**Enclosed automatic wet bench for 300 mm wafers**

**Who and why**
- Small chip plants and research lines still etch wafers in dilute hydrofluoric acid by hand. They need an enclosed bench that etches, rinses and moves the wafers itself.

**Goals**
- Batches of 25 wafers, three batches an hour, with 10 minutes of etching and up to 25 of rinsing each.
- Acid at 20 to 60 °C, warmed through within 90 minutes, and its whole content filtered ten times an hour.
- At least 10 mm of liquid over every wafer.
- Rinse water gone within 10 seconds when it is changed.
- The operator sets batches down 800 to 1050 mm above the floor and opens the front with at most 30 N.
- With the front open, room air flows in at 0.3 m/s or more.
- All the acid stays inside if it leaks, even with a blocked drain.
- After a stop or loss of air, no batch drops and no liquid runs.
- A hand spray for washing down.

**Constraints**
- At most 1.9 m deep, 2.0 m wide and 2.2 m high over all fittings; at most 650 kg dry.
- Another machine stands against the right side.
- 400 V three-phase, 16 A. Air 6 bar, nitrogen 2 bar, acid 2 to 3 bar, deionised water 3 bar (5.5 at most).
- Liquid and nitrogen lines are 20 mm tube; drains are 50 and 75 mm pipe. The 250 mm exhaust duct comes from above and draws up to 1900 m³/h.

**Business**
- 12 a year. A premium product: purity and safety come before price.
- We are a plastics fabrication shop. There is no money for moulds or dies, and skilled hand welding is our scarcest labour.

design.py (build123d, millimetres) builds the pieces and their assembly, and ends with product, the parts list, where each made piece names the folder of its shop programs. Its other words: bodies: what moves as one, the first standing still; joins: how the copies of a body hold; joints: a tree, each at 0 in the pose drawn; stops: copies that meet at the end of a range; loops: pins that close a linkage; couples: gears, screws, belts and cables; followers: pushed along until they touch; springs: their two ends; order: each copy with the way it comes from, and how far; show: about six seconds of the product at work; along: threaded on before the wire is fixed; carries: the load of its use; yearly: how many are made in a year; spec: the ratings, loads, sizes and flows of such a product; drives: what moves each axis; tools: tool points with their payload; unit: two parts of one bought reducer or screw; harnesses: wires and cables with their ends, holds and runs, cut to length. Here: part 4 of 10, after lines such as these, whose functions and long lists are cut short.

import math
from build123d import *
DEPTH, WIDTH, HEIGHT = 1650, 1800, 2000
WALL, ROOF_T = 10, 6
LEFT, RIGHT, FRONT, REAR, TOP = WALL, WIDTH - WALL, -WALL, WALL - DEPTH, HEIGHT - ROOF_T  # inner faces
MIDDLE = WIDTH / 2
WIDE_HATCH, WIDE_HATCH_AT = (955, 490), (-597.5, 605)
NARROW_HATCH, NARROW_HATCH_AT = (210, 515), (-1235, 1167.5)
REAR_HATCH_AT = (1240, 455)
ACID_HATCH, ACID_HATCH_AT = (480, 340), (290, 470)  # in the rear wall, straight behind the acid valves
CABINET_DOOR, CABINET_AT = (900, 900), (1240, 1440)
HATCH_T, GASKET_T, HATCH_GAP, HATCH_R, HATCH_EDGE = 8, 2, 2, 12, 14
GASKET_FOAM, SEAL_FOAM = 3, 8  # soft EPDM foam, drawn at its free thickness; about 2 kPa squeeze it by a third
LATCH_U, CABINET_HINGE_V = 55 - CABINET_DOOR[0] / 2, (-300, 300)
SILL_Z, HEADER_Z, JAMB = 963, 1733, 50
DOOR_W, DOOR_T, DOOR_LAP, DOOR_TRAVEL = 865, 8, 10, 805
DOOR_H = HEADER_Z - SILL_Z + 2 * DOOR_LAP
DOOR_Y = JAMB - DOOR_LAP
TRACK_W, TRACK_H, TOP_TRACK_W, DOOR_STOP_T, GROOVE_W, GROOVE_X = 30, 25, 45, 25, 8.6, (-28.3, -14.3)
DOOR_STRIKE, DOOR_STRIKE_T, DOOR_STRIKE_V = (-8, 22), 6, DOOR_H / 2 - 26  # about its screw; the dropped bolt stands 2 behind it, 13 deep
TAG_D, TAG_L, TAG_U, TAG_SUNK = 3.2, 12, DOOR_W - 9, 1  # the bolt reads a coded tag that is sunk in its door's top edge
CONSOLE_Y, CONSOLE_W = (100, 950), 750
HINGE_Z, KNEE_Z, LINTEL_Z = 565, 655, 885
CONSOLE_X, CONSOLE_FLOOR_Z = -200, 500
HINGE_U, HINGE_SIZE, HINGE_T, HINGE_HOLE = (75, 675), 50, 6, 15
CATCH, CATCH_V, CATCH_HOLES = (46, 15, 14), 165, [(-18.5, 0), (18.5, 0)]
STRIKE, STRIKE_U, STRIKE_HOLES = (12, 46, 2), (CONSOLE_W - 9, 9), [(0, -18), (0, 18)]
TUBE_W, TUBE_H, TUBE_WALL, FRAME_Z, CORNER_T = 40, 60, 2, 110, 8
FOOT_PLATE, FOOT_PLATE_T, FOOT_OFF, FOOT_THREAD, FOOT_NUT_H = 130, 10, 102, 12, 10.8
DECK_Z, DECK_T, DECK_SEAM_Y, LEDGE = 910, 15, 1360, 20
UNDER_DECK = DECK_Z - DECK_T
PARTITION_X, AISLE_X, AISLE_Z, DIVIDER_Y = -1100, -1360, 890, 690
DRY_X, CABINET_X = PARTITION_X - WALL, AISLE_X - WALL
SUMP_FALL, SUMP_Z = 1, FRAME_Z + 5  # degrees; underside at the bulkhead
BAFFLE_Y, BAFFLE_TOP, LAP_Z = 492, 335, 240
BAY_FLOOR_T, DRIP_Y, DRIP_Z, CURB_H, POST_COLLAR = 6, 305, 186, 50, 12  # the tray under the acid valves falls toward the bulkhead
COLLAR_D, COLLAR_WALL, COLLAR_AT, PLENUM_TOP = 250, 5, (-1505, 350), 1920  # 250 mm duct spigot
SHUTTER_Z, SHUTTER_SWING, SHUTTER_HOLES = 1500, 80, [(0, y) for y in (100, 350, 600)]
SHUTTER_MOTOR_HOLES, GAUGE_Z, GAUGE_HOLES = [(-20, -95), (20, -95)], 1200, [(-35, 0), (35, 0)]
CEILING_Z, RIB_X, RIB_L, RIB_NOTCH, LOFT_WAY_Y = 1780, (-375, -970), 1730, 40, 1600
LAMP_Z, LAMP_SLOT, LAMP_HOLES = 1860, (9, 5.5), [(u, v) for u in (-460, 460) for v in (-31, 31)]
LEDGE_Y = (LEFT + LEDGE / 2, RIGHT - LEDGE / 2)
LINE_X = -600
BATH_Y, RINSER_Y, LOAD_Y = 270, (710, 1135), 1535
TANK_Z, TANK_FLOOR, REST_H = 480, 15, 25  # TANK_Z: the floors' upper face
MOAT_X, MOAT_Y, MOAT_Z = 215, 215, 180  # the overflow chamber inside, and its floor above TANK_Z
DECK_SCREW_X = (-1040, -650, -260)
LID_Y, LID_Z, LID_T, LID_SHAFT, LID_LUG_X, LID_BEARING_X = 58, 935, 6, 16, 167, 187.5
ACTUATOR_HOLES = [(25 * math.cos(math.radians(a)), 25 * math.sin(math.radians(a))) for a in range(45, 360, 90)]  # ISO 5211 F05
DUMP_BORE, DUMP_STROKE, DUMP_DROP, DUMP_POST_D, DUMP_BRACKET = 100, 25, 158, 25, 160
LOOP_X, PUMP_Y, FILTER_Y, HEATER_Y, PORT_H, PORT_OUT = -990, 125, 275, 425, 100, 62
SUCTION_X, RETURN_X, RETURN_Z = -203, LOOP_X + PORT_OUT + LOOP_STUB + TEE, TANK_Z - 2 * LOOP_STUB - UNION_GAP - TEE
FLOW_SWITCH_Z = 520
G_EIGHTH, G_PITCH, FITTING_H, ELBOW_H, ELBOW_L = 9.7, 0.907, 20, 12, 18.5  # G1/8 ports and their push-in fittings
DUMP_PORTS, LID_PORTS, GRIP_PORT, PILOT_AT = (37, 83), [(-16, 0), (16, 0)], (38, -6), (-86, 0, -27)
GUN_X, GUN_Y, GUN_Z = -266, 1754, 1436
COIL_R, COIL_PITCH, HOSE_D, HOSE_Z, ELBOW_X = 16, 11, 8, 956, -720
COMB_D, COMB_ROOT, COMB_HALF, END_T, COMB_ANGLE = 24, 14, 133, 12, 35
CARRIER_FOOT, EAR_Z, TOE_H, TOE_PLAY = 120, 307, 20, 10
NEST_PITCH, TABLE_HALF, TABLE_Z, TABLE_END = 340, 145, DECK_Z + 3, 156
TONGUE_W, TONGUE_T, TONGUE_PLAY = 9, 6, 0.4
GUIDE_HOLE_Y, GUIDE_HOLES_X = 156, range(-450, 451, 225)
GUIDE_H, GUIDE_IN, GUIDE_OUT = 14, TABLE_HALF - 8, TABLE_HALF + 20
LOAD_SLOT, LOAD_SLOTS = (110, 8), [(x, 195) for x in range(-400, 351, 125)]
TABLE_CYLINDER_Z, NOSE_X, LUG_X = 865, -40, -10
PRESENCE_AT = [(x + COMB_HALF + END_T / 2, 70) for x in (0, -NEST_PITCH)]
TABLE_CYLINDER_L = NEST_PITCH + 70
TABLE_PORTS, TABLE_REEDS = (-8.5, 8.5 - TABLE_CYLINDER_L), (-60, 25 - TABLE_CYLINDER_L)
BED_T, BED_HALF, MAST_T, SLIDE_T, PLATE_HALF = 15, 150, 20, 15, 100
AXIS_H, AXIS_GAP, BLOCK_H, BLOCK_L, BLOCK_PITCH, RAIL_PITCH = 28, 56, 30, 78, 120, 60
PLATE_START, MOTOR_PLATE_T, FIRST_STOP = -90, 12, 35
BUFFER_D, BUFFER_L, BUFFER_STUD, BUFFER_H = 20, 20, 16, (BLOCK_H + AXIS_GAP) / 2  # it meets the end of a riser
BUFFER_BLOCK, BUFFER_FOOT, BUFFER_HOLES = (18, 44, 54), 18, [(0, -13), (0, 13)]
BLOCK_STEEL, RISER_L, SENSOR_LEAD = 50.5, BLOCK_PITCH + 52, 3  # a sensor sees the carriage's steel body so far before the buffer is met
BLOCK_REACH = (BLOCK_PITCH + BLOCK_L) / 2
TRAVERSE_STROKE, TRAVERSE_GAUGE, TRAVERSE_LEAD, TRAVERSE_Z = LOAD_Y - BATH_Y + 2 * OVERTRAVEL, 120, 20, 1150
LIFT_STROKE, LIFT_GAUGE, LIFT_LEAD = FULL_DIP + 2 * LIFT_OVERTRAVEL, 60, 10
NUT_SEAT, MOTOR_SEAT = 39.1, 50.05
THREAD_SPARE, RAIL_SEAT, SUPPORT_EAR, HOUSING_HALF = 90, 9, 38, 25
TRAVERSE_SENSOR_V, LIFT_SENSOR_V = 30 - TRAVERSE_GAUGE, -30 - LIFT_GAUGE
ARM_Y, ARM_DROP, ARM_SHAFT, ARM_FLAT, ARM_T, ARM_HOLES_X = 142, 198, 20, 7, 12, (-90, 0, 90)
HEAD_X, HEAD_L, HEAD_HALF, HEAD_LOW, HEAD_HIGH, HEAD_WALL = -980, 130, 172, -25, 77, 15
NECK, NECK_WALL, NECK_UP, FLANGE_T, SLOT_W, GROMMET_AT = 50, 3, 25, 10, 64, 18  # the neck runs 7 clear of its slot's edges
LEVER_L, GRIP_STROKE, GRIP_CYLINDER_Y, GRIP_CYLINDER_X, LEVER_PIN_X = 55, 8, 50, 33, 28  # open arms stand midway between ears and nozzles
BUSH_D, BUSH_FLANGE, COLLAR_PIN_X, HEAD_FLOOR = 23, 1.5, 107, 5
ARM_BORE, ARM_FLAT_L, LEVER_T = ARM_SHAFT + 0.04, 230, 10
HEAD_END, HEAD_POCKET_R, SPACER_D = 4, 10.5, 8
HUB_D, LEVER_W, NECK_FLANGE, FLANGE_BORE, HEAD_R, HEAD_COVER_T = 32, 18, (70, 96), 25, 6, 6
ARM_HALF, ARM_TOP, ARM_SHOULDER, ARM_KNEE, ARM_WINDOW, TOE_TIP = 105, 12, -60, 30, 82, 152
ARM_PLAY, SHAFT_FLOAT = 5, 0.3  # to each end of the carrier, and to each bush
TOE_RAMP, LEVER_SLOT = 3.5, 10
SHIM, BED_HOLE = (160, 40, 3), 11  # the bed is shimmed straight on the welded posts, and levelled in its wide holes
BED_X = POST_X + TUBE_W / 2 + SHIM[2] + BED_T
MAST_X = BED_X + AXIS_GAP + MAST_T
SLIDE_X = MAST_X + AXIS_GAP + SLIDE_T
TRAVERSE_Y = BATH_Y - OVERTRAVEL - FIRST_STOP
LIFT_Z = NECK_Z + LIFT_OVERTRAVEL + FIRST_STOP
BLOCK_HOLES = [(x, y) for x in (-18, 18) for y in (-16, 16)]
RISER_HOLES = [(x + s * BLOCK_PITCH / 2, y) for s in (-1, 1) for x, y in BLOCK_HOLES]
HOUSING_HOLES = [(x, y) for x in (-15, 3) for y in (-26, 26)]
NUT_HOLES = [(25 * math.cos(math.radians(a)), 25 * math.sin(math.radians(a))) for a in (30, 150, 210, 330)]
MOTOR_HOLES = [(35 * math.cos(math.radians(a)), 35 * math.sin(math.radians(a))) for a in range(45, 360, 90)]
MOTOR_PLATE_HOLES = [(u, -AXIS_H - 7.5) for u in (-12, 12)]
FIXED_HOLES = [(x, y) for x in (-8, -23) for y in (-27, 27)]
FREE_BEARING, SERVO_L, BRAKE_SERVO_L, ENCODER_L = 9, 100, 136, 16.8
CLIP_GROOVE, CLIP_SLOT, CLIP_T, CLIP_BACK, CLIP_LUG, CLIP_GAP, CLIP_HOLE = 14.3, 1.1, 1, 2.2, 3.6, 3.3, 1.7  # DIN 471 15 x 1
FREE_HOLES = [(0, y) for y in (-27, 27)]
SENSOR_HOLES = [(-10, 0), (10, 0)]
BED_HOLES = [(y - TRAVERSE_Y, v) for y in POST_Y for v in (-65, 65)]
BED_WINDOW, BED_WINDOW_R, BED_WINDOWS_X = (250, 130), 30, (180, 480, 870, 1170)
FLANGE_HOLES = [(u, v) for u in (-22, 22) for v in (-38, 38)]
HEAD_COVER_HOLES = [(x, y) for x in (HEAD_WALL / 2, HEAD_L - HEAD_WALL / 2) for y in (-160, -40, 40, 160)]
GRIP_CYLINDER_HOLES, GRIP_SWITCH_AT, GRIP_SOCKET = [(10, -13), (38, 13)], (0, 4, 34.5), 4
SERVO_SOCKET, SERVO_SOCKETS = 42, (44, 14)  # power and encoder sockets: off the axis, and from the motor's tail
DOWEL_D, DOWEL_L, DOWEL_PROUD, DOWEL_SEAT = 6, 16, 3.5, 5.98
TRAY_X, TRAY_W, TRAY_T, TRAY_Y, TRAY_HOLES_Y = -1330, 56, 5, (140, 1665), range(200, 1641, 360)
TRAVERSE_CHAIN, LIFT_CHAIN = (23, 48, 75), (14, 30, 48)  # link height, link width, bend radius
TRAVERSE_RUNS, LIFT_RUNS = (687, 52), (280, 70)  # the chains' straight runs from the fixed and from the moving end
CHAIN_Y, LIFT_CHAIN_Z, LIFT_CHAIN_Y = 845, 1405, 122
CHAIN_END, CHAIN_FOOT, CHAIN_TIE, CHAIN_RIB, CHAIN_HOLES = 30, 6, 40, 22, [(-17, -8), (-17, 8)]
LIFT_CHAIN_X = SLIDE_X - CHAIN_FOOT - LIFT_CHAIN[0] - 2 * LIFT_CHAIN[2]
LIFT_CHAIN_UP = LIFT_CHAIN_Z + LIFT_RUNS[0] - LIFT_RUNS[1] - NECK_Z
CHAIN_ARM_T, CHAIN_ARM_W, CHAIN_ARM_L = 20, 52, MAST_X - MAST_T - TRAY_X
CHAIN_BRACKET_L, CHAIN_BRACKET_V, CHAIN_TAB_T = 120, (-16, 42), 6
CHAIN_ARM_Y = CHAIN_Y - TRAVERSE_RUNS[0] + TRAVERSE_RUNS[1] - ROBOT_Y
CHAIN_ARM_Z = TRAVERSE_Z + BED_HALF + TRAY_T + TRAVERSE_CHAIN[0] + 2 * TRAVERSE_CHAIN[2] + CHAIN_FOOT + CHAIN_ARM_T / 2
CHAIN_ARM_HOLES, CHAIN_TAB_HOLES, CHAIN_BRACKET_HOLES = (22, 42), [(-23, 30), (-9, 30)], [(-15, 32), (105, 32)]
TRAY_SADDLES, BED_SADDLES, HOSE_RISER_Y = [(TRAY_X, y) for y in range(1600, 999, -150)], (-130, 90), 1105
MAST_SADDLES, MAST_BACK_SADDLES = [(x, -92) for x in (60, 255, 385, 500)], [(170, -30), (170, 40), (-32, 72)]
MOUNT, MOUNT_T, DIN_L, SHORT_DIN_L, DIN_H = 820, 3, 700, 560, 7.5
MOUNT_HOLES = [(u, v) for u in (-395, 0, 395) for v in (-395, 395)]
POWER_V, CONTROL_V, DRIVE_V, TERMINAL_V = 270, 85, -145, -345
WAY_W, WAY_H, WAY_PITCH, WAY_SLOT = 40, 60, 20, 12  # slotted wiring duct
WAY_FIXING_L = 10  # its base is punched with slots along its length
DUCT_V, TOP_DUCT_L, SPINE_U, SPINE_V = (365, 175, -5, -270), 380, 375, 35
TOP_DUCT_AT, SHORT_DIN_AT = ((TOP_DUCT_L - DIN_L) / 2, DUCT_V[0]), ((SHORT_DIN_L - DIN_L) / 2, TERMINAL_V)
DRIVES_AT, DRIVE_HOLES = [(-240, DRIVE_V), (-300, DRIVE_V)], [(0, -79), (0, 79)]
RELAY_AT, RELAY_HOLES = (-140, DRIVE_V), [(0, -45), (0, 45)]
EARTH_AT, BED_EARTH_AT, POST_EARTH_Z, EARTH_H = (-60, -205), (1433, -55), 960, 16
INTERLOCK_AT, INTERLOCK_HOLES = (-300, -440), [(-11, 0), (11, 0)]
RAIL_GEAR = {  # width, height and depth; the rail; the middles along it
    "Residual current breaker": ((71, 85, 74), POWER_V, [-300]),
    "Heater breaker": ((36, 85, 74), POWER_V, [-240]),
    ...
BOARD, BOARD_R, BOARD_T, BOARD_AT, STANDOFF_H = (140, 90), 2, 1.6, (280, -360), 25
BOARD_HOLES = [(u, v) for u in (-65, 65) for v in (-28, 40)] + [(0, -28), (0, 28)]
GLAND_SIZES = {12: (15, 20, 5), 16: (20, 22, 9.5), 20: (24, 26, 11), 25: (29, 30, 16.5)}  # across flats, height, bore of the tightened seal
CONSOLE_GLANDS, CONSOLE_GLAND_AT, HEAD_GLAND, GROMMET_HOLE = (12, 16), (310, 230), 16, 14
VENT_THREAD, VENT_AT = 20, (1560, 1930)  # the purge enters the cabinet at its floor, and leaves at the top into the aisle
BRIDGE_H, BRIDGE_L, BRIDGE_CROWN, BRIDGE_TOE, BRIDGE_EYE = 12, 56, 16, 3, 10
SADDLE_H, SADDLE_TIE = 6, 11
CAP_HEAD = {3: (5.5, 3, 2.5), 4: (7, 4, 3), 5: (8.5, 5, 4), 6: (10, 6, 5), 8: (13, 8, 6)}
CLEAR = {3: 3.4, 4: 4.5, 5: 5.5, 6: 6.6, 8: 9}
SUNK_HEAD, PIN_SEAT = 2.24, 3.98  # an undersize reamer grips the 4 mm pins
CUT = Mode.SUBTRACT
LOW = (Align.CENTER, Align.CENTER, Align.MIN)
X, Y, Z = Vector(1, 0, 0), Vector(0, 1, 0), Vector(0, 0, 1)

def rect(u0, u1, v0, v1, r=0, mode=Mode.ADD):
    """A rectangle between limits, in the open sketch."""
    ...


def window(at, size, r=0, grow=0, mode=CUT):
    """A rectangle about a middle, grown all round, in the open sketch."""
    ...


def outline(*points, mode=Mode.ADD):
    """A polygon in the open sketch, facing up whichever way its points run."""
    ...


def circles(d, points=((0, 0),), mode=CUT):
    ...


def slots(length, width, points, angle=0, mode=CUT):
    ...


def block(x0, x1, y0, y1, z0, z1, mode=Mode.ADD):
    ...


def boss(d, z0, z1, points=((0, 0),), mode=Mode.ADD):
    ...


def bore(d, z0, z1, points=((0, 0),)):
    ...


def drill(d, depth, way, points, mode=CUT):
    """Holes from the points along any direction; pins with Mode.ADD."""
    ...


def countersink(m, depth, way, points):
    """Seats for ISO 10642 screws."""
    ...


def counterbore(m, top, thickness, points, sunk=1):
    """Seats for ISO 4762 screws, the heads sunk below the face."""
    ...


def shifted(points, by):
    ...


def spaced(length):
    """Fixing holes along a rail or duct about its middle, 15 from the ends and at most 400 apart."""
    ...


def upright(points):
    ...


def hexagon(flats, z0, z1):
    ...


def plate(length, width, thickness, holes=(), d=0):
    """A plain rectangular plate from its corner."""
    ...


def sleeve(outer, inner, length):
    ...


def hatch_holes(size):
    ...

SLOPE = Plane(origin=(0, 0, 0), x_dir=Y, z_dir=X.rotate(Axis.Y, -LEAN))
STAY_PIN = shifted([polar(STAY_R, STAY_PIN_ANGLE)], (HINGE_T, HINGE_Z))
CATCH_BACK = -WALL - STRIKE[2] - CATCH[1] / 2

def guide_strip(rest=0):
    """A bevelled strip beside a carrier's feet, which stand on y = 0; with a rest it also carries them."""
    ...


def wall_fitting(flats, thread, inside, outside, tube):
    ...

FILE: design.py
def make_load_deck():  # about the load station
    with BuildPart() as p:
        with BuildSketch():
            rect(PARTITION_X + 1 - LINE_X, FRONT - TRACK_W - 1 - LINE_X, DECK_SEAM_Y + 0.5 - LOAD_Y, RIGHT - 1 - LOAD_Y)
            rect(LUG_X, LUG_X + LEDGE + NEST_PITCH, -19, 19, 3.5, CUT)  # its ends stop the table
            slots(*LOAD_SLOT, LOAD_SLOTS)
            circles(5, [(x, s * GUIDE_HOLE_Y) for x in GUIDE_HOLES_X for s in (-1, 1)])
            circles(18, PRESENCE_AT)
            circles(30, [(ELBOW_X - LINE_X, GUN_Y - LOAD_Y)])
        extrude(amount=DECK_T)
        countersink(5, DECK_T, -Z, [(x - LINE_X, LEDGE_Y[1] - LOAD_Y, DECK_T) for x in DECK_SCREW_X])
    return p.part


def make_table_guide():
    with BuildPart() as p:
        block(-NEST_PITCH - TABLE_END, NEST_PITCH + TABLE_END, GUIDE_IN, GUIDE_OUT, 0, GUIDE_H)
        block(-NEST_PITCH - TABLE_END, NEST_PITCH + TABLE_END, GUIDE_IN, TABLE_HALF + TONGUE_PLAY, TABLE_Z - DECK_Z, TABLE_Z - DECK_Z + TONGUE_T + TONGUE_PLAY, CUT)
        countersink(5, GUIDE_H, -Z, [(x, GUIDE_HOLE_Y, GUIDE_H) for x in GUIDE_HOLES_X])
    return p.part


def make_load_table():
    with BuildPart() as p:
        block(-NEST_PITCH - TABLE_END, TABLE_END, -TABLE_HALF, TABLE_HALF, 0, TONGUE_T)
        block(-NEST_PITCH - TABLE_END, TABLE_END, TONGUE_W - TABLE_HALF, TABLE_HALF - TONGUE_W, 0, DECK_T)
        bore(14, 0, DECK_T, [(x - back, y) for x, y in PRESENCE_AT for back in (0, 2 * COMB_HALF + END_T)])  # drains; the sensors look up through the front ones
    return p.part


def make_nest_guide():
    return guide_strip()


def make_presence_sensor():
    with BuildPart() as p:
        with BuildSketch(Plane.XY.offset(DECK_T)):
            RegularPolygon(12, 6, major_radius=False)
        extrude(amount=4)
        boss(18, 0, 55)
    return p.part


def make_table_lug():
    return plate(30, TABLE_Z - TABLE_CYLINDER_Z + 15, LEDGE, [(15, 15)], 10)


def make_cylinder_bracket():
    return plate(60, UNDER_DECK - TABLE_CYLINDER_Z + 25, LEDGE, [(30, 25)], 22)


def make_table_cylinder():
    with BuildPart() as p:
        boss(26.5, 0, -TABLE_CYLINDER_L)
        boss(30, 0, -17)
        boss(30, 17 - TABLE_CYLINDER_L, -TABLE_CYLINDER_L)
        boss(22, 0, 22)
        for z in TABLE_REEDS:
            block(10, 20, -4, 4, z - 7, z + 7)
        bore(10.2, 22, 10 - TABLE_CYLINDER_L)
        drill(G_EIGHTH, 7, Y, [(0, -15, z) for z in TABLE_PORTS])
    return p.part


def make_table_cylinder_rod():
    with BuildPart() as p:
        boss(10, -NEST_PITCH - 60, 50)
    return p.part


def make_rod_nut():  # locks the rod in the lug
    with BuildPart() as p:
        add(hexagon(16, -5, 0))
        bore(10, -5, 0)
    return p.part


# ---- Robot axes. Traverse and lift share their supports, carriages, risers and nut housings.

def rail_holes(stroke):
    count = int((stroke + 2 * BLOCK_REACH - 14) // RAIL_PITCH) + 1
    return [FIRST_STOP + stroke / 2 + RAIL_PITCH * (k - (count - 1) / 2) for k in range(count)]


def buffers_at(stroke, gauge):
    reach = RISER_L / 2 + BUFFER_L + BUFFER_BLOCK[0] / 2
    return [(FIRST_STOP - reach, gauge), (FIRST_STOP + stroke + reach, gauge)]


def sensors_at(stroke, v):
    reach = (BLOCK_PITCH + BLOCK_STEEL) // 2 - SENSOR_LEAD
    return [(FIRST_STOP - reach, v), (FIRST_STOP + stroke + reach, v)]


def support_holes(stroke):
    return FIXED_HOLES + shifted(FREE_HOLES, (stroke + THREAD_SPARE + FREE_BEARING / 2, 0))


def carriage_holes(gauge):
    return [hole for s in (-1, 1) for hole in shifted(RISER_HOLES, (0, s * gauge))]


def dowels_at(stroke, gauge):
    """The master rail is pushed against three dowels."""
    return [(FIRST_STOP + stroke / 2 + s * (stroke / 2 + 70) - 50 * (s == 0), -gauge - 10 - DOWEL_D / 2) for s in (-1, 0, 1)]


def axis_plate(stroke, gauge, half, thickness, sensor_v):
    """The plate under an axis, with the threads for rails, supports, buffers, sensors and motor plate."""
    with BuildPart() as p:
        with BuildSketch():
            rect(PLATE_START, FIRST_STOP + stroke + BLOCK_REACH + 26, -half, half)
            circles(5, [(x, s * gauge) for x in rail_holes(stroke) for s in (-1, 1)])
            circles(6, support_holes(stroke))
            circles(8, [hole for at in buffers_at(stroke, gauge) for hole in shifted(BUFFER_HOLES, at)])
            circles(DOWEL_SEAT, dowels_at(stroke, gauge))
            circles(3, [hole for at in sensors_at(stroke, sensor_v) for hole in shifted(SENSOR_HOLES, at)])
        extrude(amount=-thickness)
        drill(6, 18, X, [(PLATE_START, u, v + AXIS_H) for u, v in MOTOR_PLATE_HOLES])
    return p.part


def make_traverse_bed():
    with BuildPart() as p:
        add(axis_plate(TRAVERSE_STROKE, TRAVERSE_GAUGE, BED_HALF, BED_T, TRAVERSE_SENSOR_V))
        bore(BED_HOLE, 0, -BED_T, BED_HOLES)
        bore(4, 0, -BED_T, [(HOSE_RISER_Y - TRAVERSE_Y, v) for v in BED_SADDLES])
        bore(5, 0, -BED_T, [BED_EARTH_AT])
        drill(5, 18, -Y, [(y - TRAVERSE_Y, BED_HALF, -BED_T / 2) for y in TRAY_HOLES_Y])
        with BuildSketch():  # lightening windows, which also take a sling
            with Locations(*[(x, 0) for x in BED_WINDOWS_X]):
                RectangleRounded(*BED_WINDOW, BED_WINDOW_R)
        extrude(amount=-BED_T, mode=CUT)
    return p.part


def make_bed_shim():  # at its nominal thickness; each is cut from the sheets that fill the gap measured at its post
    with BuildPart() as p:
        with BuildSketch():
            RectangleRounded(SHIM[1], SHIM[0], 3)
            circles(BED_HOLE, [(0, v) for _, v in BED_HOLES[:2]])
        extrude(amount=SHIM[2])
    return p.part


def make_mast():
    def from_traverse(points):
        return [(LIFT_Z - TRAVERSE_Z - v, u) for u, v in points]

    with BuildPart() as p:
        add(axis_plate(LIFT_STROKE, LIFT_GAUGE, PLATE_HALF, MAST_T, LIFT_SENSOR_V))
        counterbore(5, 0, MAST_T, from_traverse(carriage_holes(TRAVERSE_GAUGE)), MAST_T - SLIDE_T + 1)
        counterbore(6, 0, MAST_T, from_traverse(HOUSING_HOLES) + [(LIFT_Z - CHAIN_ARM_Z, CHAIN_ARM_Y + y) for y in CHAIN_ARM_HOLES])
        bore(5, 0, -MAST_T, [(LIFT_Z - LIFT_CHAIN_Z - u, LIFT_CHAIN_Y - v) for u, v in CHAIN_BRACKET_HOLES])
        bore(4, 0, -MAST_T, MAST_SADDLES + MAST_BACK_SADDLES)
    return p.part


def make_lift_slide():
    with BuildPart() as p:
        with BuildSketch():
            RectangleRounded(2 * PLATE_HALF - 10, 2 * PLATE_HALF, 6)
            circles(6, [(v, u) for u, v in FLANGE_HOLES])
            circles(4, [(-LIFT_CHAIN_UP - u, LIFT_CHAIN_Y - v) for u, v in CHAIN_TAB_HOLES])
        extrude(amount=SLIDE_T)
        counterbore(5, SLIDE_T, SLIDE_T, carriage_holes(LIFT_GAUGE))
        counterbore(6, SLIDE_T, SLIDE_T, HOUSING_HOLES)
    return p.part


def rail_section(play=0):
    half = [(10 + play, -play), (10 + play, 8), (7.3 + play, 10), (7.3 + play, 12), (10 + play, 14), (10 + play, 17.5 + play)]
    outline(*half, *[(-y, z) for y, z in reversed(half)])


def profile_rail(stroke):
    with BuildPart() as p:
        with BuildSketch(Plane.YZ.offset(FIRST_STOP - BLOCK_REACH)):
            rail_section()
        extrude(amount=stroke + 2 * BLOCK_REACH)
        holes = [(x, 0) for x in rail_holes(stroke)]
        bore(6, 0, 17.5, holes)
        bore(9.5, RAIL_SEAT, 17.5, holes)
    return p.part


def make_traverse_rail():
    return profile_rail(TRAVERSE_STROKE)


def make_lift_rail():
    return profile_rail(LIFT_STROKE)


def grease_nipple(at, way):
    """Funnel nipple DIN 3405 A, M6, for a pointed nozzle."""
    drill(7, 3, way, [at], Mode.ADD)
    drill(3, 1.5, -way, [Vector(at) + way * 3])


def rail_carriage():
    with BuildPart() as p:
        block(-BLOCK_STEEL / 2, BLOCK_STEEL / 2, -22, 22, 4.6, BLOCK_H)
        block(-BLOCK_L / 2, BLOCK_L / 2, -21.3, 21.3, 4.6, BLOCK_H - 1.3)  # end caps with wipers
        with BuildSketch(Plane.YZ):
            rail_section(0.1)
        extrude(amount=BLOCK_L, both=True, mode=CUT)
        bore(5, BLOCK_H, BLOCK_H - 6, BLOCK_HOLES)
        grease_nipple((BLOCK_L / 2, 0, BLOCK_H - 6), X)
    return p.part


def make_carriage_riser():
    with BuildPart() as p:
        with BuildSketch():
            RectangleRounded(RISER_L, 44, 3)
            circles(CLEAR[5], RISER_HOLES)
        extrude(amount=AXIS_GAP - BLOCK_H)
    return p.part


def ball_screw(stroke):
    groove = stroke + THREAD_SPARE + FREE_BEARING
    with BuildPart() as p:
        boss(20, 0, stroke + THREAD_SPARE)
        boss(15, -43, groove)
        boss(CLIP_GROOVE, groove, groove + CLIP_SLOT)
        boss(15, groove + CLIP_SLOT, groove + 4)
        boss(12, -60, -43)
        block(6, 8, -2, 2, -43, -35, CUT)  # for the tab washer
    return p.part


def make_traverse_screw():
    return ball_screw(TRAVERSE_STROKE)


def make_lift_screw():
    return ball_screw(LIFT_STROKE)


def ball_nut():  # the flange seats on z = 0
    with BuildPart() as p:
        with BuildSketch():
            Circle(31)
            Rectangle(62, 46, mode=Mode.INTERSECT)
            circles(CLEAR[5], NUT_HOLES)
        extrude(amount=10)
        boss(39, 0, -37)
        bore(20.4, 10, -37)
        grease_nipple((25, 0, 10), Z)
    return p.part


def make_nut_housing():
    with BuildPart() as p:
        block(-HOUSING_HALF, HOUSING_HALF, -33, 33, 3, AXIS_GAP)
        drill(NUT_SEAT, 2 * HOUSING_HALF, -X, [(HOUSING_HALF, 0, AXIS_H)])
        drill(5, 13, -X, [(HOUSING_HALF, u, AXIS_H + v) for u, v in NUT_HOLES])
        bore(6, AXIS_GAP, AXIS_GAP - 15, HOUSING_HOLES)
    return p.part


def support_block(z0, z1, holes):
    """A screw support about the screw's axis, its foot toward -y."""
    block(-35, 35, -AXIS_H, SUPPORT_EAR - AXIS_H, z0, z1)
    block(-20, 20, -AXIS_H, 20, z0, z1)
    drill(CLEAR[6], SUPPORT_EAR, Y, [(across, -AXIS_H, along) for along, across in holes])


def make_fixed_support():
    with BuildPart() as p:
        support_block(-2, -29, FIXED_HOLES)
        block(-19, 19, -19, 19, -29, -35)
        bore(24.1, 0, -35)
    return p.part


def make_fixed_support_bearing():
    with BuildPart() as p:
        boss(24, 0, -37)
        bore(15, 0, -37)
    return p.part


def make_lock_nut():
    with BuildPart() as p:
        with BuildSketch():
            Circle(12.5)
            circles(15)
            with PolarLocations(12.5, 4):
                Rectangle(4, 4, mode=CUT)
        extrude(amount=-5)
    return p.part


def make_tab_washer():  # DIN 5406 MB2; one tab is bent into a slot of the tightened nut
    with BuildPart() as p:
        with BuildSketch():
            Circle(10.5)
            with PolarLocations(12, 11):
                Rectangle(4, 3.8)
            rect(11.5, 15, -2, 2, mode=CUT)
            circles(15.1)
            rect(6.1, 8, -1.9, 1.9)
        extrude(amount=-1)
        block(10.5, 11.5, -1.9, 1.9, -1, -3.5)
    return p.part


def make_free_support():
    with BuildPart() as p:
        support_block(-10, 10, FREE_HOLES)
        bore(32.06, -10, 10)
    return p.part


def make_free_support_bearing():
    with BuildPart() as p:
        Cylinder(16, FREE_BEARING)
        chamfer(p.edges(), 0.4)
        with Locations((0, 0, FREE_BEARING / 2), (0, 0, -FREE_BEARING / 2)):  # shields
            Torus(11.75, 1.36, mode=CUT)
        Cylinder(7.5, FREE_BEARING, mode=CUT)
    return p.part


def make_bearing_circlip():  # keeps the free bearing on its journal, while the outer ring floats in the support
    eye = (CLIP_GAP + CLIP_LUG) / 2
    with BuildPart() as p:
        with BuildSketch():
            rect(-CLIP_GAP / 2 - CLIP_LUG, CLIP_GAP / 2 + CLIP_LUG, -CLIP_GROOVE, 0)
            Circle(CLIP_GROOVE / 2 + CLIP_LUG, mode=Mode.INTERSECT)
            circles(CLIP_GROOVE + 1.6 * CLIP_BACK, [(0, 0.2 * CLIP_BACK)], Mode.ADD)
            circles(CLIP_GROOVE)
            rect(-CLIP_GAP / 2, CLIP_GAP / 2, -CLIP_GROOVE, 0, mode=CUT)
            circles(CLIP_HOLE, [(s * eye, -(CLIP_GROOVE + CLIP_BACK) / 2) for s in (-1, 1)])
        extrude(amount=CLIP_T)
    return p.part


def make_bellows_coupling():
    with BuildPart() as p:
        boss(32, 0, 44)
        for z0, z1 in ((0, 14), (16, 18), (21, 23), (26, 28), (30, 44)):
            boss(40, z0, z1)
        bore(14, 0, 22)
        block(-2.5, 2.5, 0, 9.3, 0, 14, CUT)  # keyway DIN 6885
        bore(12, 22, 44)
    return p.part


def make_motor_plate():  # about the screw's axis; 60 mm servo flange
    with BuildPart() as p:
        with BuildSketch():
            rect(-35, 35, -AXIS_H - BED_T - 2, 33, 4)
            circles(MOTOR_SEAT)
            circles(5, MOTOR_HOLES)
            circles(CLEAR[6], MOTOR_PLATE_HOLES)
        extrude(amount=MOTOR_PLATE_T)
    return p.part


def servo_motor(length):
    with BuildPart() as p:
        block(-30, 30, -30, 30, 0, ENCODER_L - length)
        chamfer(p.edges().filter_by(Axis.Z), 3.6)
        bore(11, -7.5, -length, MOTOR_HOLES)
        block(-28, 28, -28, 28, ENCODER_L - length, -length)
        boss(50, 0, 3)
        bore(CLEAR[5], 0, -7.5, MOTOR_HOLES)
        for z in SERVO_SOCKETS:
            block(-11, 11, 27, SERVO_SOCKET + 11, z - length - 11, z - length + 11)
        bore(14.2, 3, -0.8 * length)
    return p.part


def servo_shaft(length):
    with BuildPart() as p:
        boss(14, 30, -0.75 * length)
        chamfer(p.edges().group_by(Axis.Z)[-1], 0.56)
        block(-2.5, 2.5, 2, 9, 8.4, 26.4)  # key 5 x 5
        bore(5, 20, 30)
    return p.part


def make_traverse_motor():
    return servo_motor(SERVO_L)


def make_traverse_motor_shaft():
    return servo_shaft(SERVO_L)


def make_lift_motor():
    return servo_motor(BRAKE_SERVO_L)


def make_lift_motor_shaft():
    return servo_shaft(BRAKE_SERVO_L)


def make_buffer_block():
    with BuildPart() as p:
        Box(*BUFFER_BLOCK, align=LOW)
        bore(CLEAR[8], 0, BUFFER_BLOCK[2], BUFFER_HOLES)
        bore(CAP_HEAD[8][0] + 1, BUFFER_FOOT, BUFFER_BLOCK[2], BUFFER_HOLES)
        drill(6, BUFFER_BLOCK[0], -X, [(BUFFER_BLOCK[0] / 2, 0, BUFFER_H)])
    return p.part


def make_axis_buffer():
    with BuildPart() as p:
        boss(BUFFER_D, 0, BUFFER_L)
        boss(6, 0, -BUFFER_STUD)
    return p.part


def make_limit_sensor():
    with BuildPart() as p:
        Box(30, 12, 16, align=LOW)
        with BuildSketch():  # the switching point is set in these
            slots(CLEAR[3] + 3, CLEAR[3], SENSOR_HOLES, mode=Mode.ADD)
        extrude(amount=16, mode=CUT)
    return p.part


def strain_tongue(high):
    """The cables are tied to this at each end of a chain."""
    block(-CHAIN_TIE - 10, 4 - CHAIN_END, -4, 4, 0, 1.3 + high / 10)


def drag_chain(size, lower, upper):
    """The fixed end lies at the origin; the lower run goes along x, and the upper one comes back over it."""
    high, wide, r = size
    middle = r + high / 2
    with BuildPart() as p:
        for inset, mode in ((0, Mode.ADD), (2, CUT)):
            with BuildSketch(Plane.XZ):
                circles(2 * (middle - inset), [(lower, middle)], Mode.ADD)
                circles(2 * (middle - high + inset), [(lower, middle)])
                rect(lower - 2 * middle, lower, 0, 2 * middle, mode=CUT)
                rect(0, lower, inset, high - inset)
                rect(lower - upper, lower, 2 * r + inset, 2 * middle - inset)
            extrude(amount=wide / 2 - 2.5 * inset, both=True, mode=mode)
        for start, z in ((0, high / 2), (lower - upper, 2 * r + high / 2)):  # openings between the cross bars
            with Locations(*[(x, 0, z) for x in range(start + 13, lower - 5, 26)]):
                Box(12, wide - 10, high, mode=CUT)
        with Locations(*[Pos(lower, 0, middle) * Rot(0, a, 0) * Pos(r, 0, 0) for a in range(-75, 76, 25)]):
            Box(high + 4, wide - 10, 12, mode=CUT)
        block(-CHAIN_END, 0, -wide / 2, wide / 2, 0, 2)
        strain_tongue(high)
        bore(CLEAR[4], 0, 2, CHAIN_HOLES)
    return p.part


def chain_end(size):
    """The moving end's bracket; its cheeks take the last link between them."""
    high, wide, _ = size
    with BuildPart() as p:
        block(-CHAIN_END, 12, -wide / 2 - 2, wide / 2 + 2, -CHAIN_FOOT, 0)
        block(-8, 12, -wide / 2 - 2, wide / 2 + 2, 0, high)
        block(-12, 12, -wide / 2 - 0.2, wide / 2 + 0.2, -0.2, high, CUT)
        strain_tongue(high)
        bore(4, -CHAIN_FOOT, 0, CHAIN_HOLES)
    return p.part


def make_traverse_chain():
    return drag_chain(TRAVERSE_CHAIN, *TRAVERSE_RUNS)


def make_traverse_chain_end():
    return chain_end(TRAVERSE_CHAIN)


def make_lift_chain():
    return drag_chain(LIFT_CHAIN, *LIFT_RUNS)


def make_lift_chain_end():
    return chain_end(LIFT_CHAIN)


def make_chain_tray():
    with BuildPart() as p:
        with BuildSketch():
            rect(TRAY_X - TRAY_W / 2, TRAY_X + TRAY_W / 2, *TRAY_Y, 3)
            circles(4, [(TRAY_X + v, CHAIN_Y - u) for u, v in CHAIN_HOLES] + TRAY_SADDLES)
            window((TRAY_X, CHAIN_Y + CHAIN_TIE), (18, 16), 3)  # room for the tie
            window((TRAY_X - 2, HOSE_RISER_Y - 15), (22, 70), 8)  # the grips' hoses come up here
        extrude(amount=TRAY_T)
        countersink(5, TRAY_T, -Z, [(BED_X - BED_T / 2, y, TRAY_T) for y in TRAY_HOLES_Y])
    return p.part


def make_chain_arm():  # from over the chain's moving end to the mast's back
    half = TRAVERSE_CHAIN[1] / 2
    with BuildPart() as p:
        with BuildSketch() as section:
            outline((-half, -4), (CHAIN_ARM_L, -4), (CHAIN_ARM_L, CHAIN_ARM_W), (CHAIN_ARM_L - 26, CHAIN_ARM_W), (half, CHAIN_END), (-half, CHAIN_END))
            fillet(section.vertices().sort_by_distance((half, CHAIN_END))[0], 8)
            circles(CLEAR[4], [(v, -u) for u, v in CHAIN_HOLES])
        extrude(amount=CHAIN_ARM_T / 2, both=True)
        drill(6, 16, -X, [(CHAIN_ARM_L, y, 0) for y in CHAIN_ARM_HOLES])
    return p.part


def make_chain_bracket():  # stands off the mast's back, and backs the lift chain's standing run
    with BuildPart() as p:
        block(-CHAIN_END, CHAIN_BRACKET_L, *CHAIN_BRACKET_V, -TRAY_T, 0)
        block(-CHAIN_END, CHAIN_BRACKET_L, CHAIN_RIB, CHAIN_BRACKET_V[1], 0, MAST_X - MAST_T - LIFT_CHAIN_X)
        bore(4, -TRAY_T, 0, CHAIN_HOLES)
        bore(CLEAR[5], -TRAY_T, MAST_X - LIFT_CHAIN_X, CHAIN_BRACKET_HOLES)
    return p.part


def make_chain_tab():
    with BuildPart() as p:
        with BuildSketch():
            rect(-CHAIN_END, -2, -16, 37, 2)
            circles(CLEAR[4], CHAIN_HOLES + CHAIN_TAB_HOLES)
        extrude(amount=CHAIN_TAB_T)
    return p.part


# ---- Robot head. Its origin is the middle of its back, at the height of the arm shafts.

def make_neck_tube():
    with BuildPart() as p:
        with BuildSketch():
            RectangleRounded(NECK, NECK, 2 * NECK_WALL)
            window((0, 0), (NECK, NECK), NECK_WALL, -NECK_WALL)
        extrude(amount=HEAD_X - SLIDE_X - 2 * FLANGE_T)
        drill(GROMMET_HOLE, 4, -X, [(NECK / 2, 0, GROMMET_AT)])  # hoses enter on the dry side
    return p.part


def make_neck_grommet():
    with BuildPart() as p:
        boss(GROMMET_HOLE, 0, -NECK_WALL)
        boss(GROMMET_HOLE + 4, 0, 2)
        boss(GROMMET_HOLE + 1.2, -NECK_WALL, -NECK_WALL - 2)
        bore(9.5, 2, -NECK_WALL - 2)
    return p.part


def make_neck_flange():
    with BuildPart() as p:
        with BuildSketch():
            RectangleRounded(*NECK_FLANGE, HEAD_R)
            circles(CLEAR[6], FLANGE_HOLES)
            circles(FLANGE_BORE)
        extrude(amount=FLANGE_T)
    return p.part


def head_pocket(mode=Mode.ADD):
    rect(HEAD_WALL, HEAD_L - HEAD_WALL, HEAD_END - HEAD_HALF, HEAD_HALF - HEAD_END, HEAD_POCKET_R, mode)


def make_head_housing():
    with BuildPart() as p:
        with BuildSketch(Plane.XY.offset(HEAD_LOW)):
            rect(0, HEAD_L, -HEAD_HALF, HEAD_HALF, HEAD_R)
        extrude(amount=HEAD_HIGH - HEAD_LOW)
        with BuildSketch(Plane.XY.offset(HEAD_LOW + HEAD_FLOOR)):
            head_pocket()
        extrude(amount=HEAD_HIGH - HEAD_LOW, mode=CUT)
        drill(BUSH_D, HEAD_L, X, [(0, s * ARM_Y, 0) for s in (-1, 1)])
        drill(HEAD_GLAND, HEAD_WALL, X, [(0, 0, NECK_UP)])
        drill(6, HEAD_WALL, X, [(0, u, NECK_UP + v) for u, v in FLANGE_HOLES])
        drill(4, HEAD_WALL, X, [(0, s * (GRIP_CYLINDER_Y + u), LEVER_L + s * v) for s in (-1, 1) for u, v in GRIP_CYLINDER_HOLES])
        bore(5, HEAD_HIGH, HEAD_HIGH - 13, HEAD_COVER_HOLES)
    return p.part


def make_head_gasket():  # keeps acid fumes from the grip cylinders and their switches
    with BuildPart() as p:
        with BuildSketch():
            rect(0, HEAD_L, -HEAD_HALF, HEAD_HALF, HEAD_R)
            head_pocket(CUT)
            circles(SPACER_D, HEAD_COVER_HOLES)
        extrude(amount=GASKET_FOAM)
    return p.part


def make_cover_spacer():  # limits the gasket's squeeze
    return sleeve(SPACER_D, 5.3, GASKET_T)


def make_head_cover():
    with BuildPart() as p:
        with BuildSketch():
            rect(0, HEAD_L, -HEAD_HALF, HEAD_HALF, HEAD_R)
            circles(CLEAR[5], HEAD_COVER_HOLES)
        extrude(amount=HEAD_COVER_T)
    return p.part


def make_arm_bush():  # the flange seats on z = 0
    with BuildPart() as p:
        boss(BUSH_D, 0, -HEAD_WALL)
        boss(30, 0, BUSH_FLANGE)
        bore(ARM_SHAFT + 0.08, BUSH_FLANGE, -HEAD_WALL)
    return p.part


def make_arm_shaft():
    middle = LINE_X - HEAD_X
    with BuildPart() as p:
        drill(ARM_SHAFT, middle + ARM_FLAT_L / 2, X, [(0, 0, 0)], Mode.ADD)
        chamfer(p.edges().filter_by(GeomType.CIRCLE), 1)
        block(middle - ARM_FLAT_L / 2, middle + ARM_FLAT_L / 2, -ARM_FLAT, -ARM_SHAFT, -10, 10, CUT)
        drill(6, ARM_SHAFT, Y, [(middle + x, -ARM_SHAFT / 2, 0) for x in ARM_HOLES_X])
        drill(PIN_SEAT, ARM_SHAFT, Y, [(x, -ARM_SHAFT / 2, 0) for x in (LEVER_PIN_X, COLLAR_PIN_X)])
    return p.part


def make_arm_lever():
    start, blade = HEAD_WALL + BUSH_FLANGE + SHAFT_FLOAT, GRIP_CYLINDER_X + 7
    with BuildPart() as p:
        drill(HUB_D, blade - start, X, [(start, 0, 0)], Mode.ADD)
        with BuildSketch(Plane.YZ.offset(blade)) as section:
            Circle(HUB_D / 2)
            rect(-LEVER_W / 2, LEVER_W / 2, 0, LEVER_L + LEVER_SLOT)
            fillet(section.vertices().filter_by_position(Axis.Y, 1, HUB_D / 2), 6)
            slots(LEVER_SLOT, DOWEL_D + 0.1, [(0, LEVER_L)], 90)  # closed, so that the rod can't turn its pin out
        extrude(amount=LEVER_T)
        drill(ARM_BORE, 60, X, [(0, 0, 0)])
        drill(4, HUB_D, Y, [(LEVER_PIN_X, -HUB_D / 2, 0)])
    return p.part


def make_arm_collar():
    half = HEAD_L - HEAD_WALL - BUSH_FLANGE - SHAFT_FLOAT - COLLAR_PIN_X
    with BuildPart() as p:
        boss(HUB_D, -half, half)
        bore(ARM_BORE, -half, half)
        drill(4, HUB_D, X, [(-HUB_D / 2, 0, 0)])
    return p.part


def make_grip_cylinder():  # lies on z = 0, its rod along x
    with BuildPart() as p:
        block(0, 48, -18, 18, 0, 36)
        chamfer(p.edges().filter_by(Axis.X), 1)
        drill(10.2, 42, -X, [(48, 0, 18)])
        bore(CLEAR[4], 0, 36, GRIP_CYLINDER_HOLES)
        bore(5, 31, 36, [GRIP_PORT])
        drill(4, 22, X, [GRIP_SWITCH_AT], Mode.ADD)  # reed switch
        drill(8, GRIP_SOCKET, -X, [GRIP_SWITCH_AT], Mode.ADD)  # M8 socket
    return p.part


def make_grip_cylinder_rod():
    eye = ARM_Y - GRIP_CYLINDER_Y
    with BuildPart() as p:
        drill(10, eye + 2 - GRIP_STROKE, X, [(6 + GRIP_STROKE, 0, 18)], Mode.ADD)
        block(eye - 12, eye + 8, -6, 6, 12, 24)
        bore(5, 0, 36, [(eye, 0)])
    return p.part


def make_grip_pin():  # ISO 7379; unscrewed, it frees the cylinder
    with BuildPart() as p:
        boss(5, -9.5, 0)
        boss(DOWEL_D, 0, 12)
        boss(10, 12, 16.5)
        add(hexagon(3, 14, 16.5), mode=CUT)
    return p.part


def make_chuck_arm():  # hangs from its shaft; the toes take the carrier under its ears
    inside = COMB_HALF - ARM_PLAY
    ramp = [(inside, TOE_RAMP - ARM_DROP), (inside + TOE_RAMP, -ARM_DROP)]  # centres the carrier as it is lifted
    half = [(ARM_HALF, ARM_TOP), (ARM_HALF, ARM_SHOULDER), (inside, ARM_KNEE - ARM_DROP), *ramp, (TOE_TIP, -ARM_DROP), (TOE_TIP, -ARM_DROP - TOE_H)]
    with BuildPart() as p:
        with BuildSketch() as section:
            outline(*half, *[(-x, z) for x, z in reversed(half)])
            fillet([section.vertices().sort_by_distance((s * x, z))[0] for x, z in ramp for s in (-1, 1)], 3.5)
            rect(-ARM_WINDOW, ARM_WINDOW, 5 - ARM_DROP, -25, 20, CUT)
            circles(CLEAR[6], [(x, 0) for x in ARM_HOLES_X])
        extrude(amount=ARM_T)
    return p.part


# ---- Electrical cabinet

RAIL_SCREWS = [*shifted(spaced(DIN_L), (0, POWER_V)), *shifted(spaced(DIN_L), (0, CONTROL_V)), *shifted(spaced(SHORT_DIN_L), SHORT_DIN_AT)]

GEAR_SCREWS = [*shifted(spaced(TOP_DUCT_L), TOP_DUCT_AT), *[hole for v in DUCT_V[1:] for hole in shifted(spaced(DIN_L), (0, v))],
               *[hole for s in (-1, 1) for hole in shifted(upright(spaced(DIN_L)), (s * SPINE_U, SPINE_V))],
               *[hole for at in DRIVES_AT for hole in shifted(DRIVE_HOLES, at)], *shifted(RELAY_HOLES, RELAY_AT)]


def make_mounting_plate():
    with BuildPart() as p:
        with BuildSketch():
            RectangleRounded(MOUNT, MOUNT, 5)
            circles(CLEAR[5], MOUNT_HOLES)
            circles(4, RAIL_SCREWS + GEAR_SCREWS)
            circles(3, shifted(BOARD_HOLES, BOARD_AT))
            circles(5, [EARTH_AT])
        extrude(amount=MOUNT_T)
    return p.part


def din_rail(length):  # EN 60715, 35 x 7.5
    with BuildPart() as p:
        with BuildSketch(Plane.YZ):
            rect(-13.5, 13.5, 0, DIN_H)
            rect(-17.5, 17.5, DIN_H - 1, DIN_H)
            rect(-12.5, 12.5, 1, DIN_H, mode=CUT)
        extrude(amount=length / 2, both=True)
        bore(CLEAR[4], 0, 1, spaced(length))
    return p.part


def wiring_duct(length, junctions=(), high=WAY_H):
    """The fingers have a bead for the lid, and are broken out where another duct joins."""
    half = WAY_W / 2
    with BuildPart() as p:
        with BuildSketch(Plane.YZ):
            rect(-half, half, 0, high)
            outline((-half, high), (-half - 0.5, high - 2), (half + 0.5, high - 2), (half, high))
            rect(1.5 - half, half - 1.5, 2, high, mode=CUT)
        extrude(amount=length / 2, both=True)
        with Locations((0, 0, 10)):
            with GridLocations(WAY_PITCH, 1, length // WAY_PITCH, 1):
                Box(WAY_SLOT, WAY_W + 2, high, align=LOW, mode=CUT)
        for x in junctions:
            block(x - half, x + half, -WAY_W, WAY_W, 2, high, CUT)
        with BuildSketch():
            slots(WAY_FIXING_L, CLEAR[4], spaced(length), mode=Mode.ADD)
        extrude(amount=2, mode=CUT)
    return p.part


def duct_lid(length, high=WAY_H):
    half = WAY_W / 2
    with BuildPart() as p:
        with BuildSketch(Plane.YZ):
            rect(-half - 1.7, half + 1.7, high - 5, high + 1.2)
            rect(-half - 0.5, half + 0.5, high - 2, high, mode=CUT)
            outline((-half, high - 2), (-half - 0.8, high - 5), (half + 0.8, high - 5), (half, high - 2), mode=CUT)
        extrude(amount=length / 2, both=True)
    return p.part


def din_device(name, pitch=3.5, toggle=False):
    """A module whose catches snap behind the 35 mm rail, with a row of terminal screws on each shoulder."""
    wide, high, deep = RAIL_GEAR[name][0]
    with BuildPart() as p:
        with BuildSketch(Plane.YZ):
            rect(-high / 2, high / 2, 3, 0.7 * deep)
            rect(-high / 4, high / 4, 3, deep)
            outline((-18, 3), (-17, DIN_H - 1), (17, DIN_H - 1), (18, 3), mode=CUT)
            rect(-17.5, 17.5, DIN_H - 1, DIN_H, mode=CUT)
        extrude(amount=wide / 2, both=True)
        with Locations((0, 0, 0.7 * deep)):
            with GridLocations(pitch, 0.75 * high, int(wide / pitch + 0.1), 2):
                Box(min(0.6 * pitch, 7), 5, 6, mode=CUT)
        if toggle:
            block(3 - wide / 2, wide / 2 - 3, 2, 8, deep, deep + 8)
    return p.part


def make_servo_drive():
    with BuildPart() as p:
        Box(40, 168, 2, align=LOW)
        Box(40, 146, 170, align=LOW)
        block(-14, 14, 45, 60, 169, 170, CUT)  # display
        with Locations((20, 0, 0)):  # fins of the heat sink
            with Locations(*[(0, 0, z) for z in range(8, 50, 6)]):
                Box(12, 146, 3, mode=CUT)
        bore(CLEAR[4], 0, 2, DRIVE_HOLES)
    return p.part


def make_heater_relay():
    with BuildPart() as p:
        Box(60, 100, 2, align=LOW)
        with GridLocations(9.5, 1, 7, 1):
            Box(3, 76, 32, align=LOW)
        block(-30, 30, -38, 38, 28, 32)
        block(-22.5, 22.5, -30, 30, 32, 55)
        bore(CLEAR[4], 0, 2, RELAY_HOLES)
    return p.part


def make_sensor_board():
    with BuildPart() as p:
        with BuildSketch():
            RectangleRounded(*BOARD, BOARD_R)
            circles(3.2, BOARD_HOLES)
        extrude(amount=BOARD_T)
    return p.part


def make_board_standoff():
    with BuildPart() as p:
        add(hexagon(5.5, 0, STANDOFF_H))
        boss(3, 0, -MOUNT_T)
        bore(3, STANDOFF_H, STANDOFF_H - 8)
    return p.part


def make_earth_stud():  # the ring terminal lies between pillar and nut
    with BuildPart() as p:
        add(hexagon(10, 0, EARTH_H))
        boss(5, -MOUNT_T, EARTH_H + 8)
        add(hexagon(8, EARTH_H + 1.2, EARTH_H + 5.9))
    return p.part


def interlock_block(high):
    with BuildPart() as p:
        Box(36, high, 13, align=LOW)
        bore(CLEAR[4], 0, 13, INTERLOCK_HOLES)
    return p.part


def make_cabinet_interlock():
    return interlock_block(28)


def make_interlock_magnet():
    return interlock_block(14)


def make_main_switch_plate():
    with BuildPart() as p:
        with BuildSketch():
            RectangleRounded(64, 64, 5)
        extrude(amount=6)
        boss(22, 0, -20)
        bore(8.2, 6, -20)
        bore(12.2, -16, -20)
    return p.part


def make_main_switch_knob():
    with BuildPart() as p:
        boss(44, 6.1, 14)
        block(-6, 6, -24, 24, 14, 30)
        boss(8, 14, -20)
        boss(12, -16.1, -20)
    return p.part


def make_main_switch_block():
    with BuildPart() as p:
        block(-24, 24, -28, 28, -WALL, -75)
        bore(22, -WALL, -22)
    return p.part


def make_supply_gland():
    return wall_fitting(32, 25, 14, 27, 17)


def make_purge_vent():  # holds the cabinet a little above the room's pressure
    with BuildPart() as p:
        boss(24, 5, 18)
        fillet(p.edges().sort_by(Axis.Z)[-1], 3)
        add(hexagon(24, 0, 5))
        boss(VENT_THREAD, -WALL, 0)
        bore(14, -WALL, 14)
        for way in (X, Y):
            drill(6, 24, way, [Z * 10 - way * 12])
    return p.part


def cable_gland(d):
    flats, high, seal = GLAND_SIZES[d]
    with BuildPart() as p:
        boss(flats - 1, 0.4 * high, high)
        fillet(p.edges().sort_by(Axis.Z)[-1], 3)
        add(hexagon(flats, 0, 4))
        add(hexagon(flats, 0.4 * high, 0.7 * high))
        boss(d, -WALL, 0.4 * high)
        bore(seal, 0, high)
        bore(d - 4, -WALL, 0.4 * high)
    return p.part


def make_tie_bridge():  # its feet take a hot-gas seam along each side; the tie passes between them
    half = [(BRIDGE_L / 2, 0), (BRIDGE_L / 2, BRIDGE_TOE), (BRIDGE_CROWN / 2, BRIDGE_H)]
    with BuildPart() as p:
        with BuildSketch() as section:
            outline(*half, *[(-u, v) for u, v in reversed(half)])
            fillet(section.vertices().group_by(Axis.Y)[-1], BRIDGE_EYE)
            window((0, 0), (BRIDGE_EYE, BRIDGE_EYE), 2.5)
        extrude(amount=WALL / 2, both=True)
    return p.part


def make_tie_saddle():
    with BuildPart() as p:
        with BuildSketch():
            rect(-7, SADDLE_TIE + 7, -6, 6, 2)
        extrude(amount=SADDLE_H)
        block(SADDLE_TIE - 3, SADDLE_TIE + 3, -6, 6, 1, 4, CUT)
        countersink(4, SADDLE_H, -Z, [(0, 0, SADDLE_H)])
    return p.part


# ---- Where the pieces stand

def frame(origin, x_dir, z_dir):
    return Plane(origin=origin, x_dir=x_dir, z_dir=z_dir).location


def side(y, x=0, z=0):
    """Sketch axes x and z; the thickness runs toward -y."""
    return frame((x, y, z), X, -Y)


def face(x, y=0, z=0):
    """Sketch axes y and z; the thickness runs toward the front."""
    return frame((x, y, z), Y, X)


def back(x, y, z):
    """As seen from the rear."""
    return frame((x, y, z), -Y, -X)


def on(frames, points=((0, 0),), z=0, turn=Rot()):
    """A place at each point of each frame."""
    return [f * Pos(u, v, z) * turn for f in (frames if isinstance(frames, list) else [frames]) for u, v in points]


FLIP, ALONG_X = Rot(180, 0, 0), face(0)
TUBE_Z = FRAME_Z - TUBE_H / 2
TUBE_EDGE = WALL + CORNER_T
FOOT_Z = FRAME_Z - TUBE_H - FOOT_PLATE_T
FOOT_PLATES = [Pos(x, y, FOOT_Z) * Rot(0, 0, turn) for y, turns in ((TUBE_EDGE, (90, 0)), (MIDDLE - TUBE_W / 2, (90, 0)), (WIDTH - TUBE_EDGE, (180, 270)))
               for x, turn in zip((-TUBE_EDGE, TUBE_EDGE - DEPTH), turns)]
WIDE_HATCHES = [side(0, *WIDE_HATCH_AT), back(-DEPTH, *REAR_HATCH_AT)]
DRIP_TRAY = Pos(DRY_X, 0, DRIP_Z) * Rot(0, SUMP_FALL, 0)
NARROW_HATCHES, ACID_HATCHES = [side(0, *NARROW_HATCH_AT)], [back(-DEPTH, *ACID_HATCH_AT)]
HATCH_SEATS = on(NARROW_HATCHES, hatch_holes(NARROW_HATCH)) + on(WIDE_HATCHES, hatch_holes(WIDE_HATCH)) + on(ACID_HATCHES, hatch_holes(ACID_HATCH))
CABINET = back(-DEPTH, *CABINET_AT)
LATCH = CABINET * Pos(LATCH_U, 0, 0)
PANELS = [Pos(0, y, KNEE_Z) for y in CONSOLE_Y]
CONSOLE_BACKS = [face(CONSOLE_X - WALL, y - WALL, CONSOLE_FLOOR_Z - WALL) for y in CONSOLE_Y]
SLOPES = [at * SLOPE.location for at in PANELS]
STAY_BOSSES = on(side(CONSOLE_Y[0] - WALL), STAY_PIN) + on(side(CONSOLE_Y[1] + CONSOLE_W + WALL), STAY_PIN, turn=FLIP)
CATCHES = [at * frame((u, CATCH_V, CATCH_BACK), Y, way) for at, u, way in zip(SLOPES, (CONSOLE_W, 0), (-X, X))]
STRIKES = [at * Pos(u, CATCH_V, -WALL) * FLIP for at, u in zip(SLOPES, STRIKE_U)]
HINGES = [*[face(0, y + u, HINGE_Z) for y in CONSOLE_Y for u in HINGE_U],
          *on(CABINET, [((CABINET_DOOR[0] - HATCH_GAP) / 2, v) for v in CABINET_HINGE_V], turn=Rot(0, 0, 90))]
DOOR_Z = (SILL_Z + HEADER_Z) / 2
DOORS = [face(GROOVE_X[0], DOOR_Y, DOOR_Z), face(GROOVE_X[1], WIDTH - DOOR_Y - DOOR_TRAVEL, DOOR_Z) * Rot(0, 0, 180)]
DOOR_STRIKES = [at * frame((DOOR_W, s * DOOR_STRIKE_V, 0), Y * s, X) for at, s in zip(DOORS, (1, -1))]
DOOR_TAGS = [at * frame((TAG_U, s * (DOOR_H / 2 - TAG_SUNK), 0), X, -Y * s) for at, s in zip(DOORS, (1, -1))]
CEILING = Pos(0, 0, CEILING_Z + WALL)
LAMP = face(RIB_X[0] + WALL, MIDDLE, LAMP_Z)
SHUTTER = frame((COLLAR_AT[0], 0, SHUTTER_Z), -Z, X)
SHUTTER_MOTOR, GAUGE = (side(DIVIDER_Y + WALL, COLLAR_AT[0], z) for z in (SHUTTER_Z, GAUGE_Z))
GUN = Pos(GUN_X, GUN_Y, GUN_Z)
BATH = Pos(LINE_X, BATH_Y, TANK_Z)
BATH_TOP = Pos(LINE_X, BATH_Y, DECK_Z)
ACTUATOR_SEATS = on(face(PARTITION_X, LID_Y, LID_Z), ACTUATOR_HOLES)
RINSERS = [Pos(LINE_X, y, TANK_Z) for y in RINSER_Y]
DUMPS = on(RINSERS, z=-TANK_FLOOR - DUMP_DROP)
LOOP_UNITS = [Pos(LOOP_X, y, BAFFLE_TOP) for y in (PUMP_Y, FILTER_Y, HEATER_Y)]
BATH_OUTLETS = [BATH, BATH * Pos(SUCTION_X, PUMP_Y - BATH_Y, MOAT_Z)]
FLOW_SWITCH = Pos(RETURN_X, HEATER_Y, FLOW_SWITCH_Z)
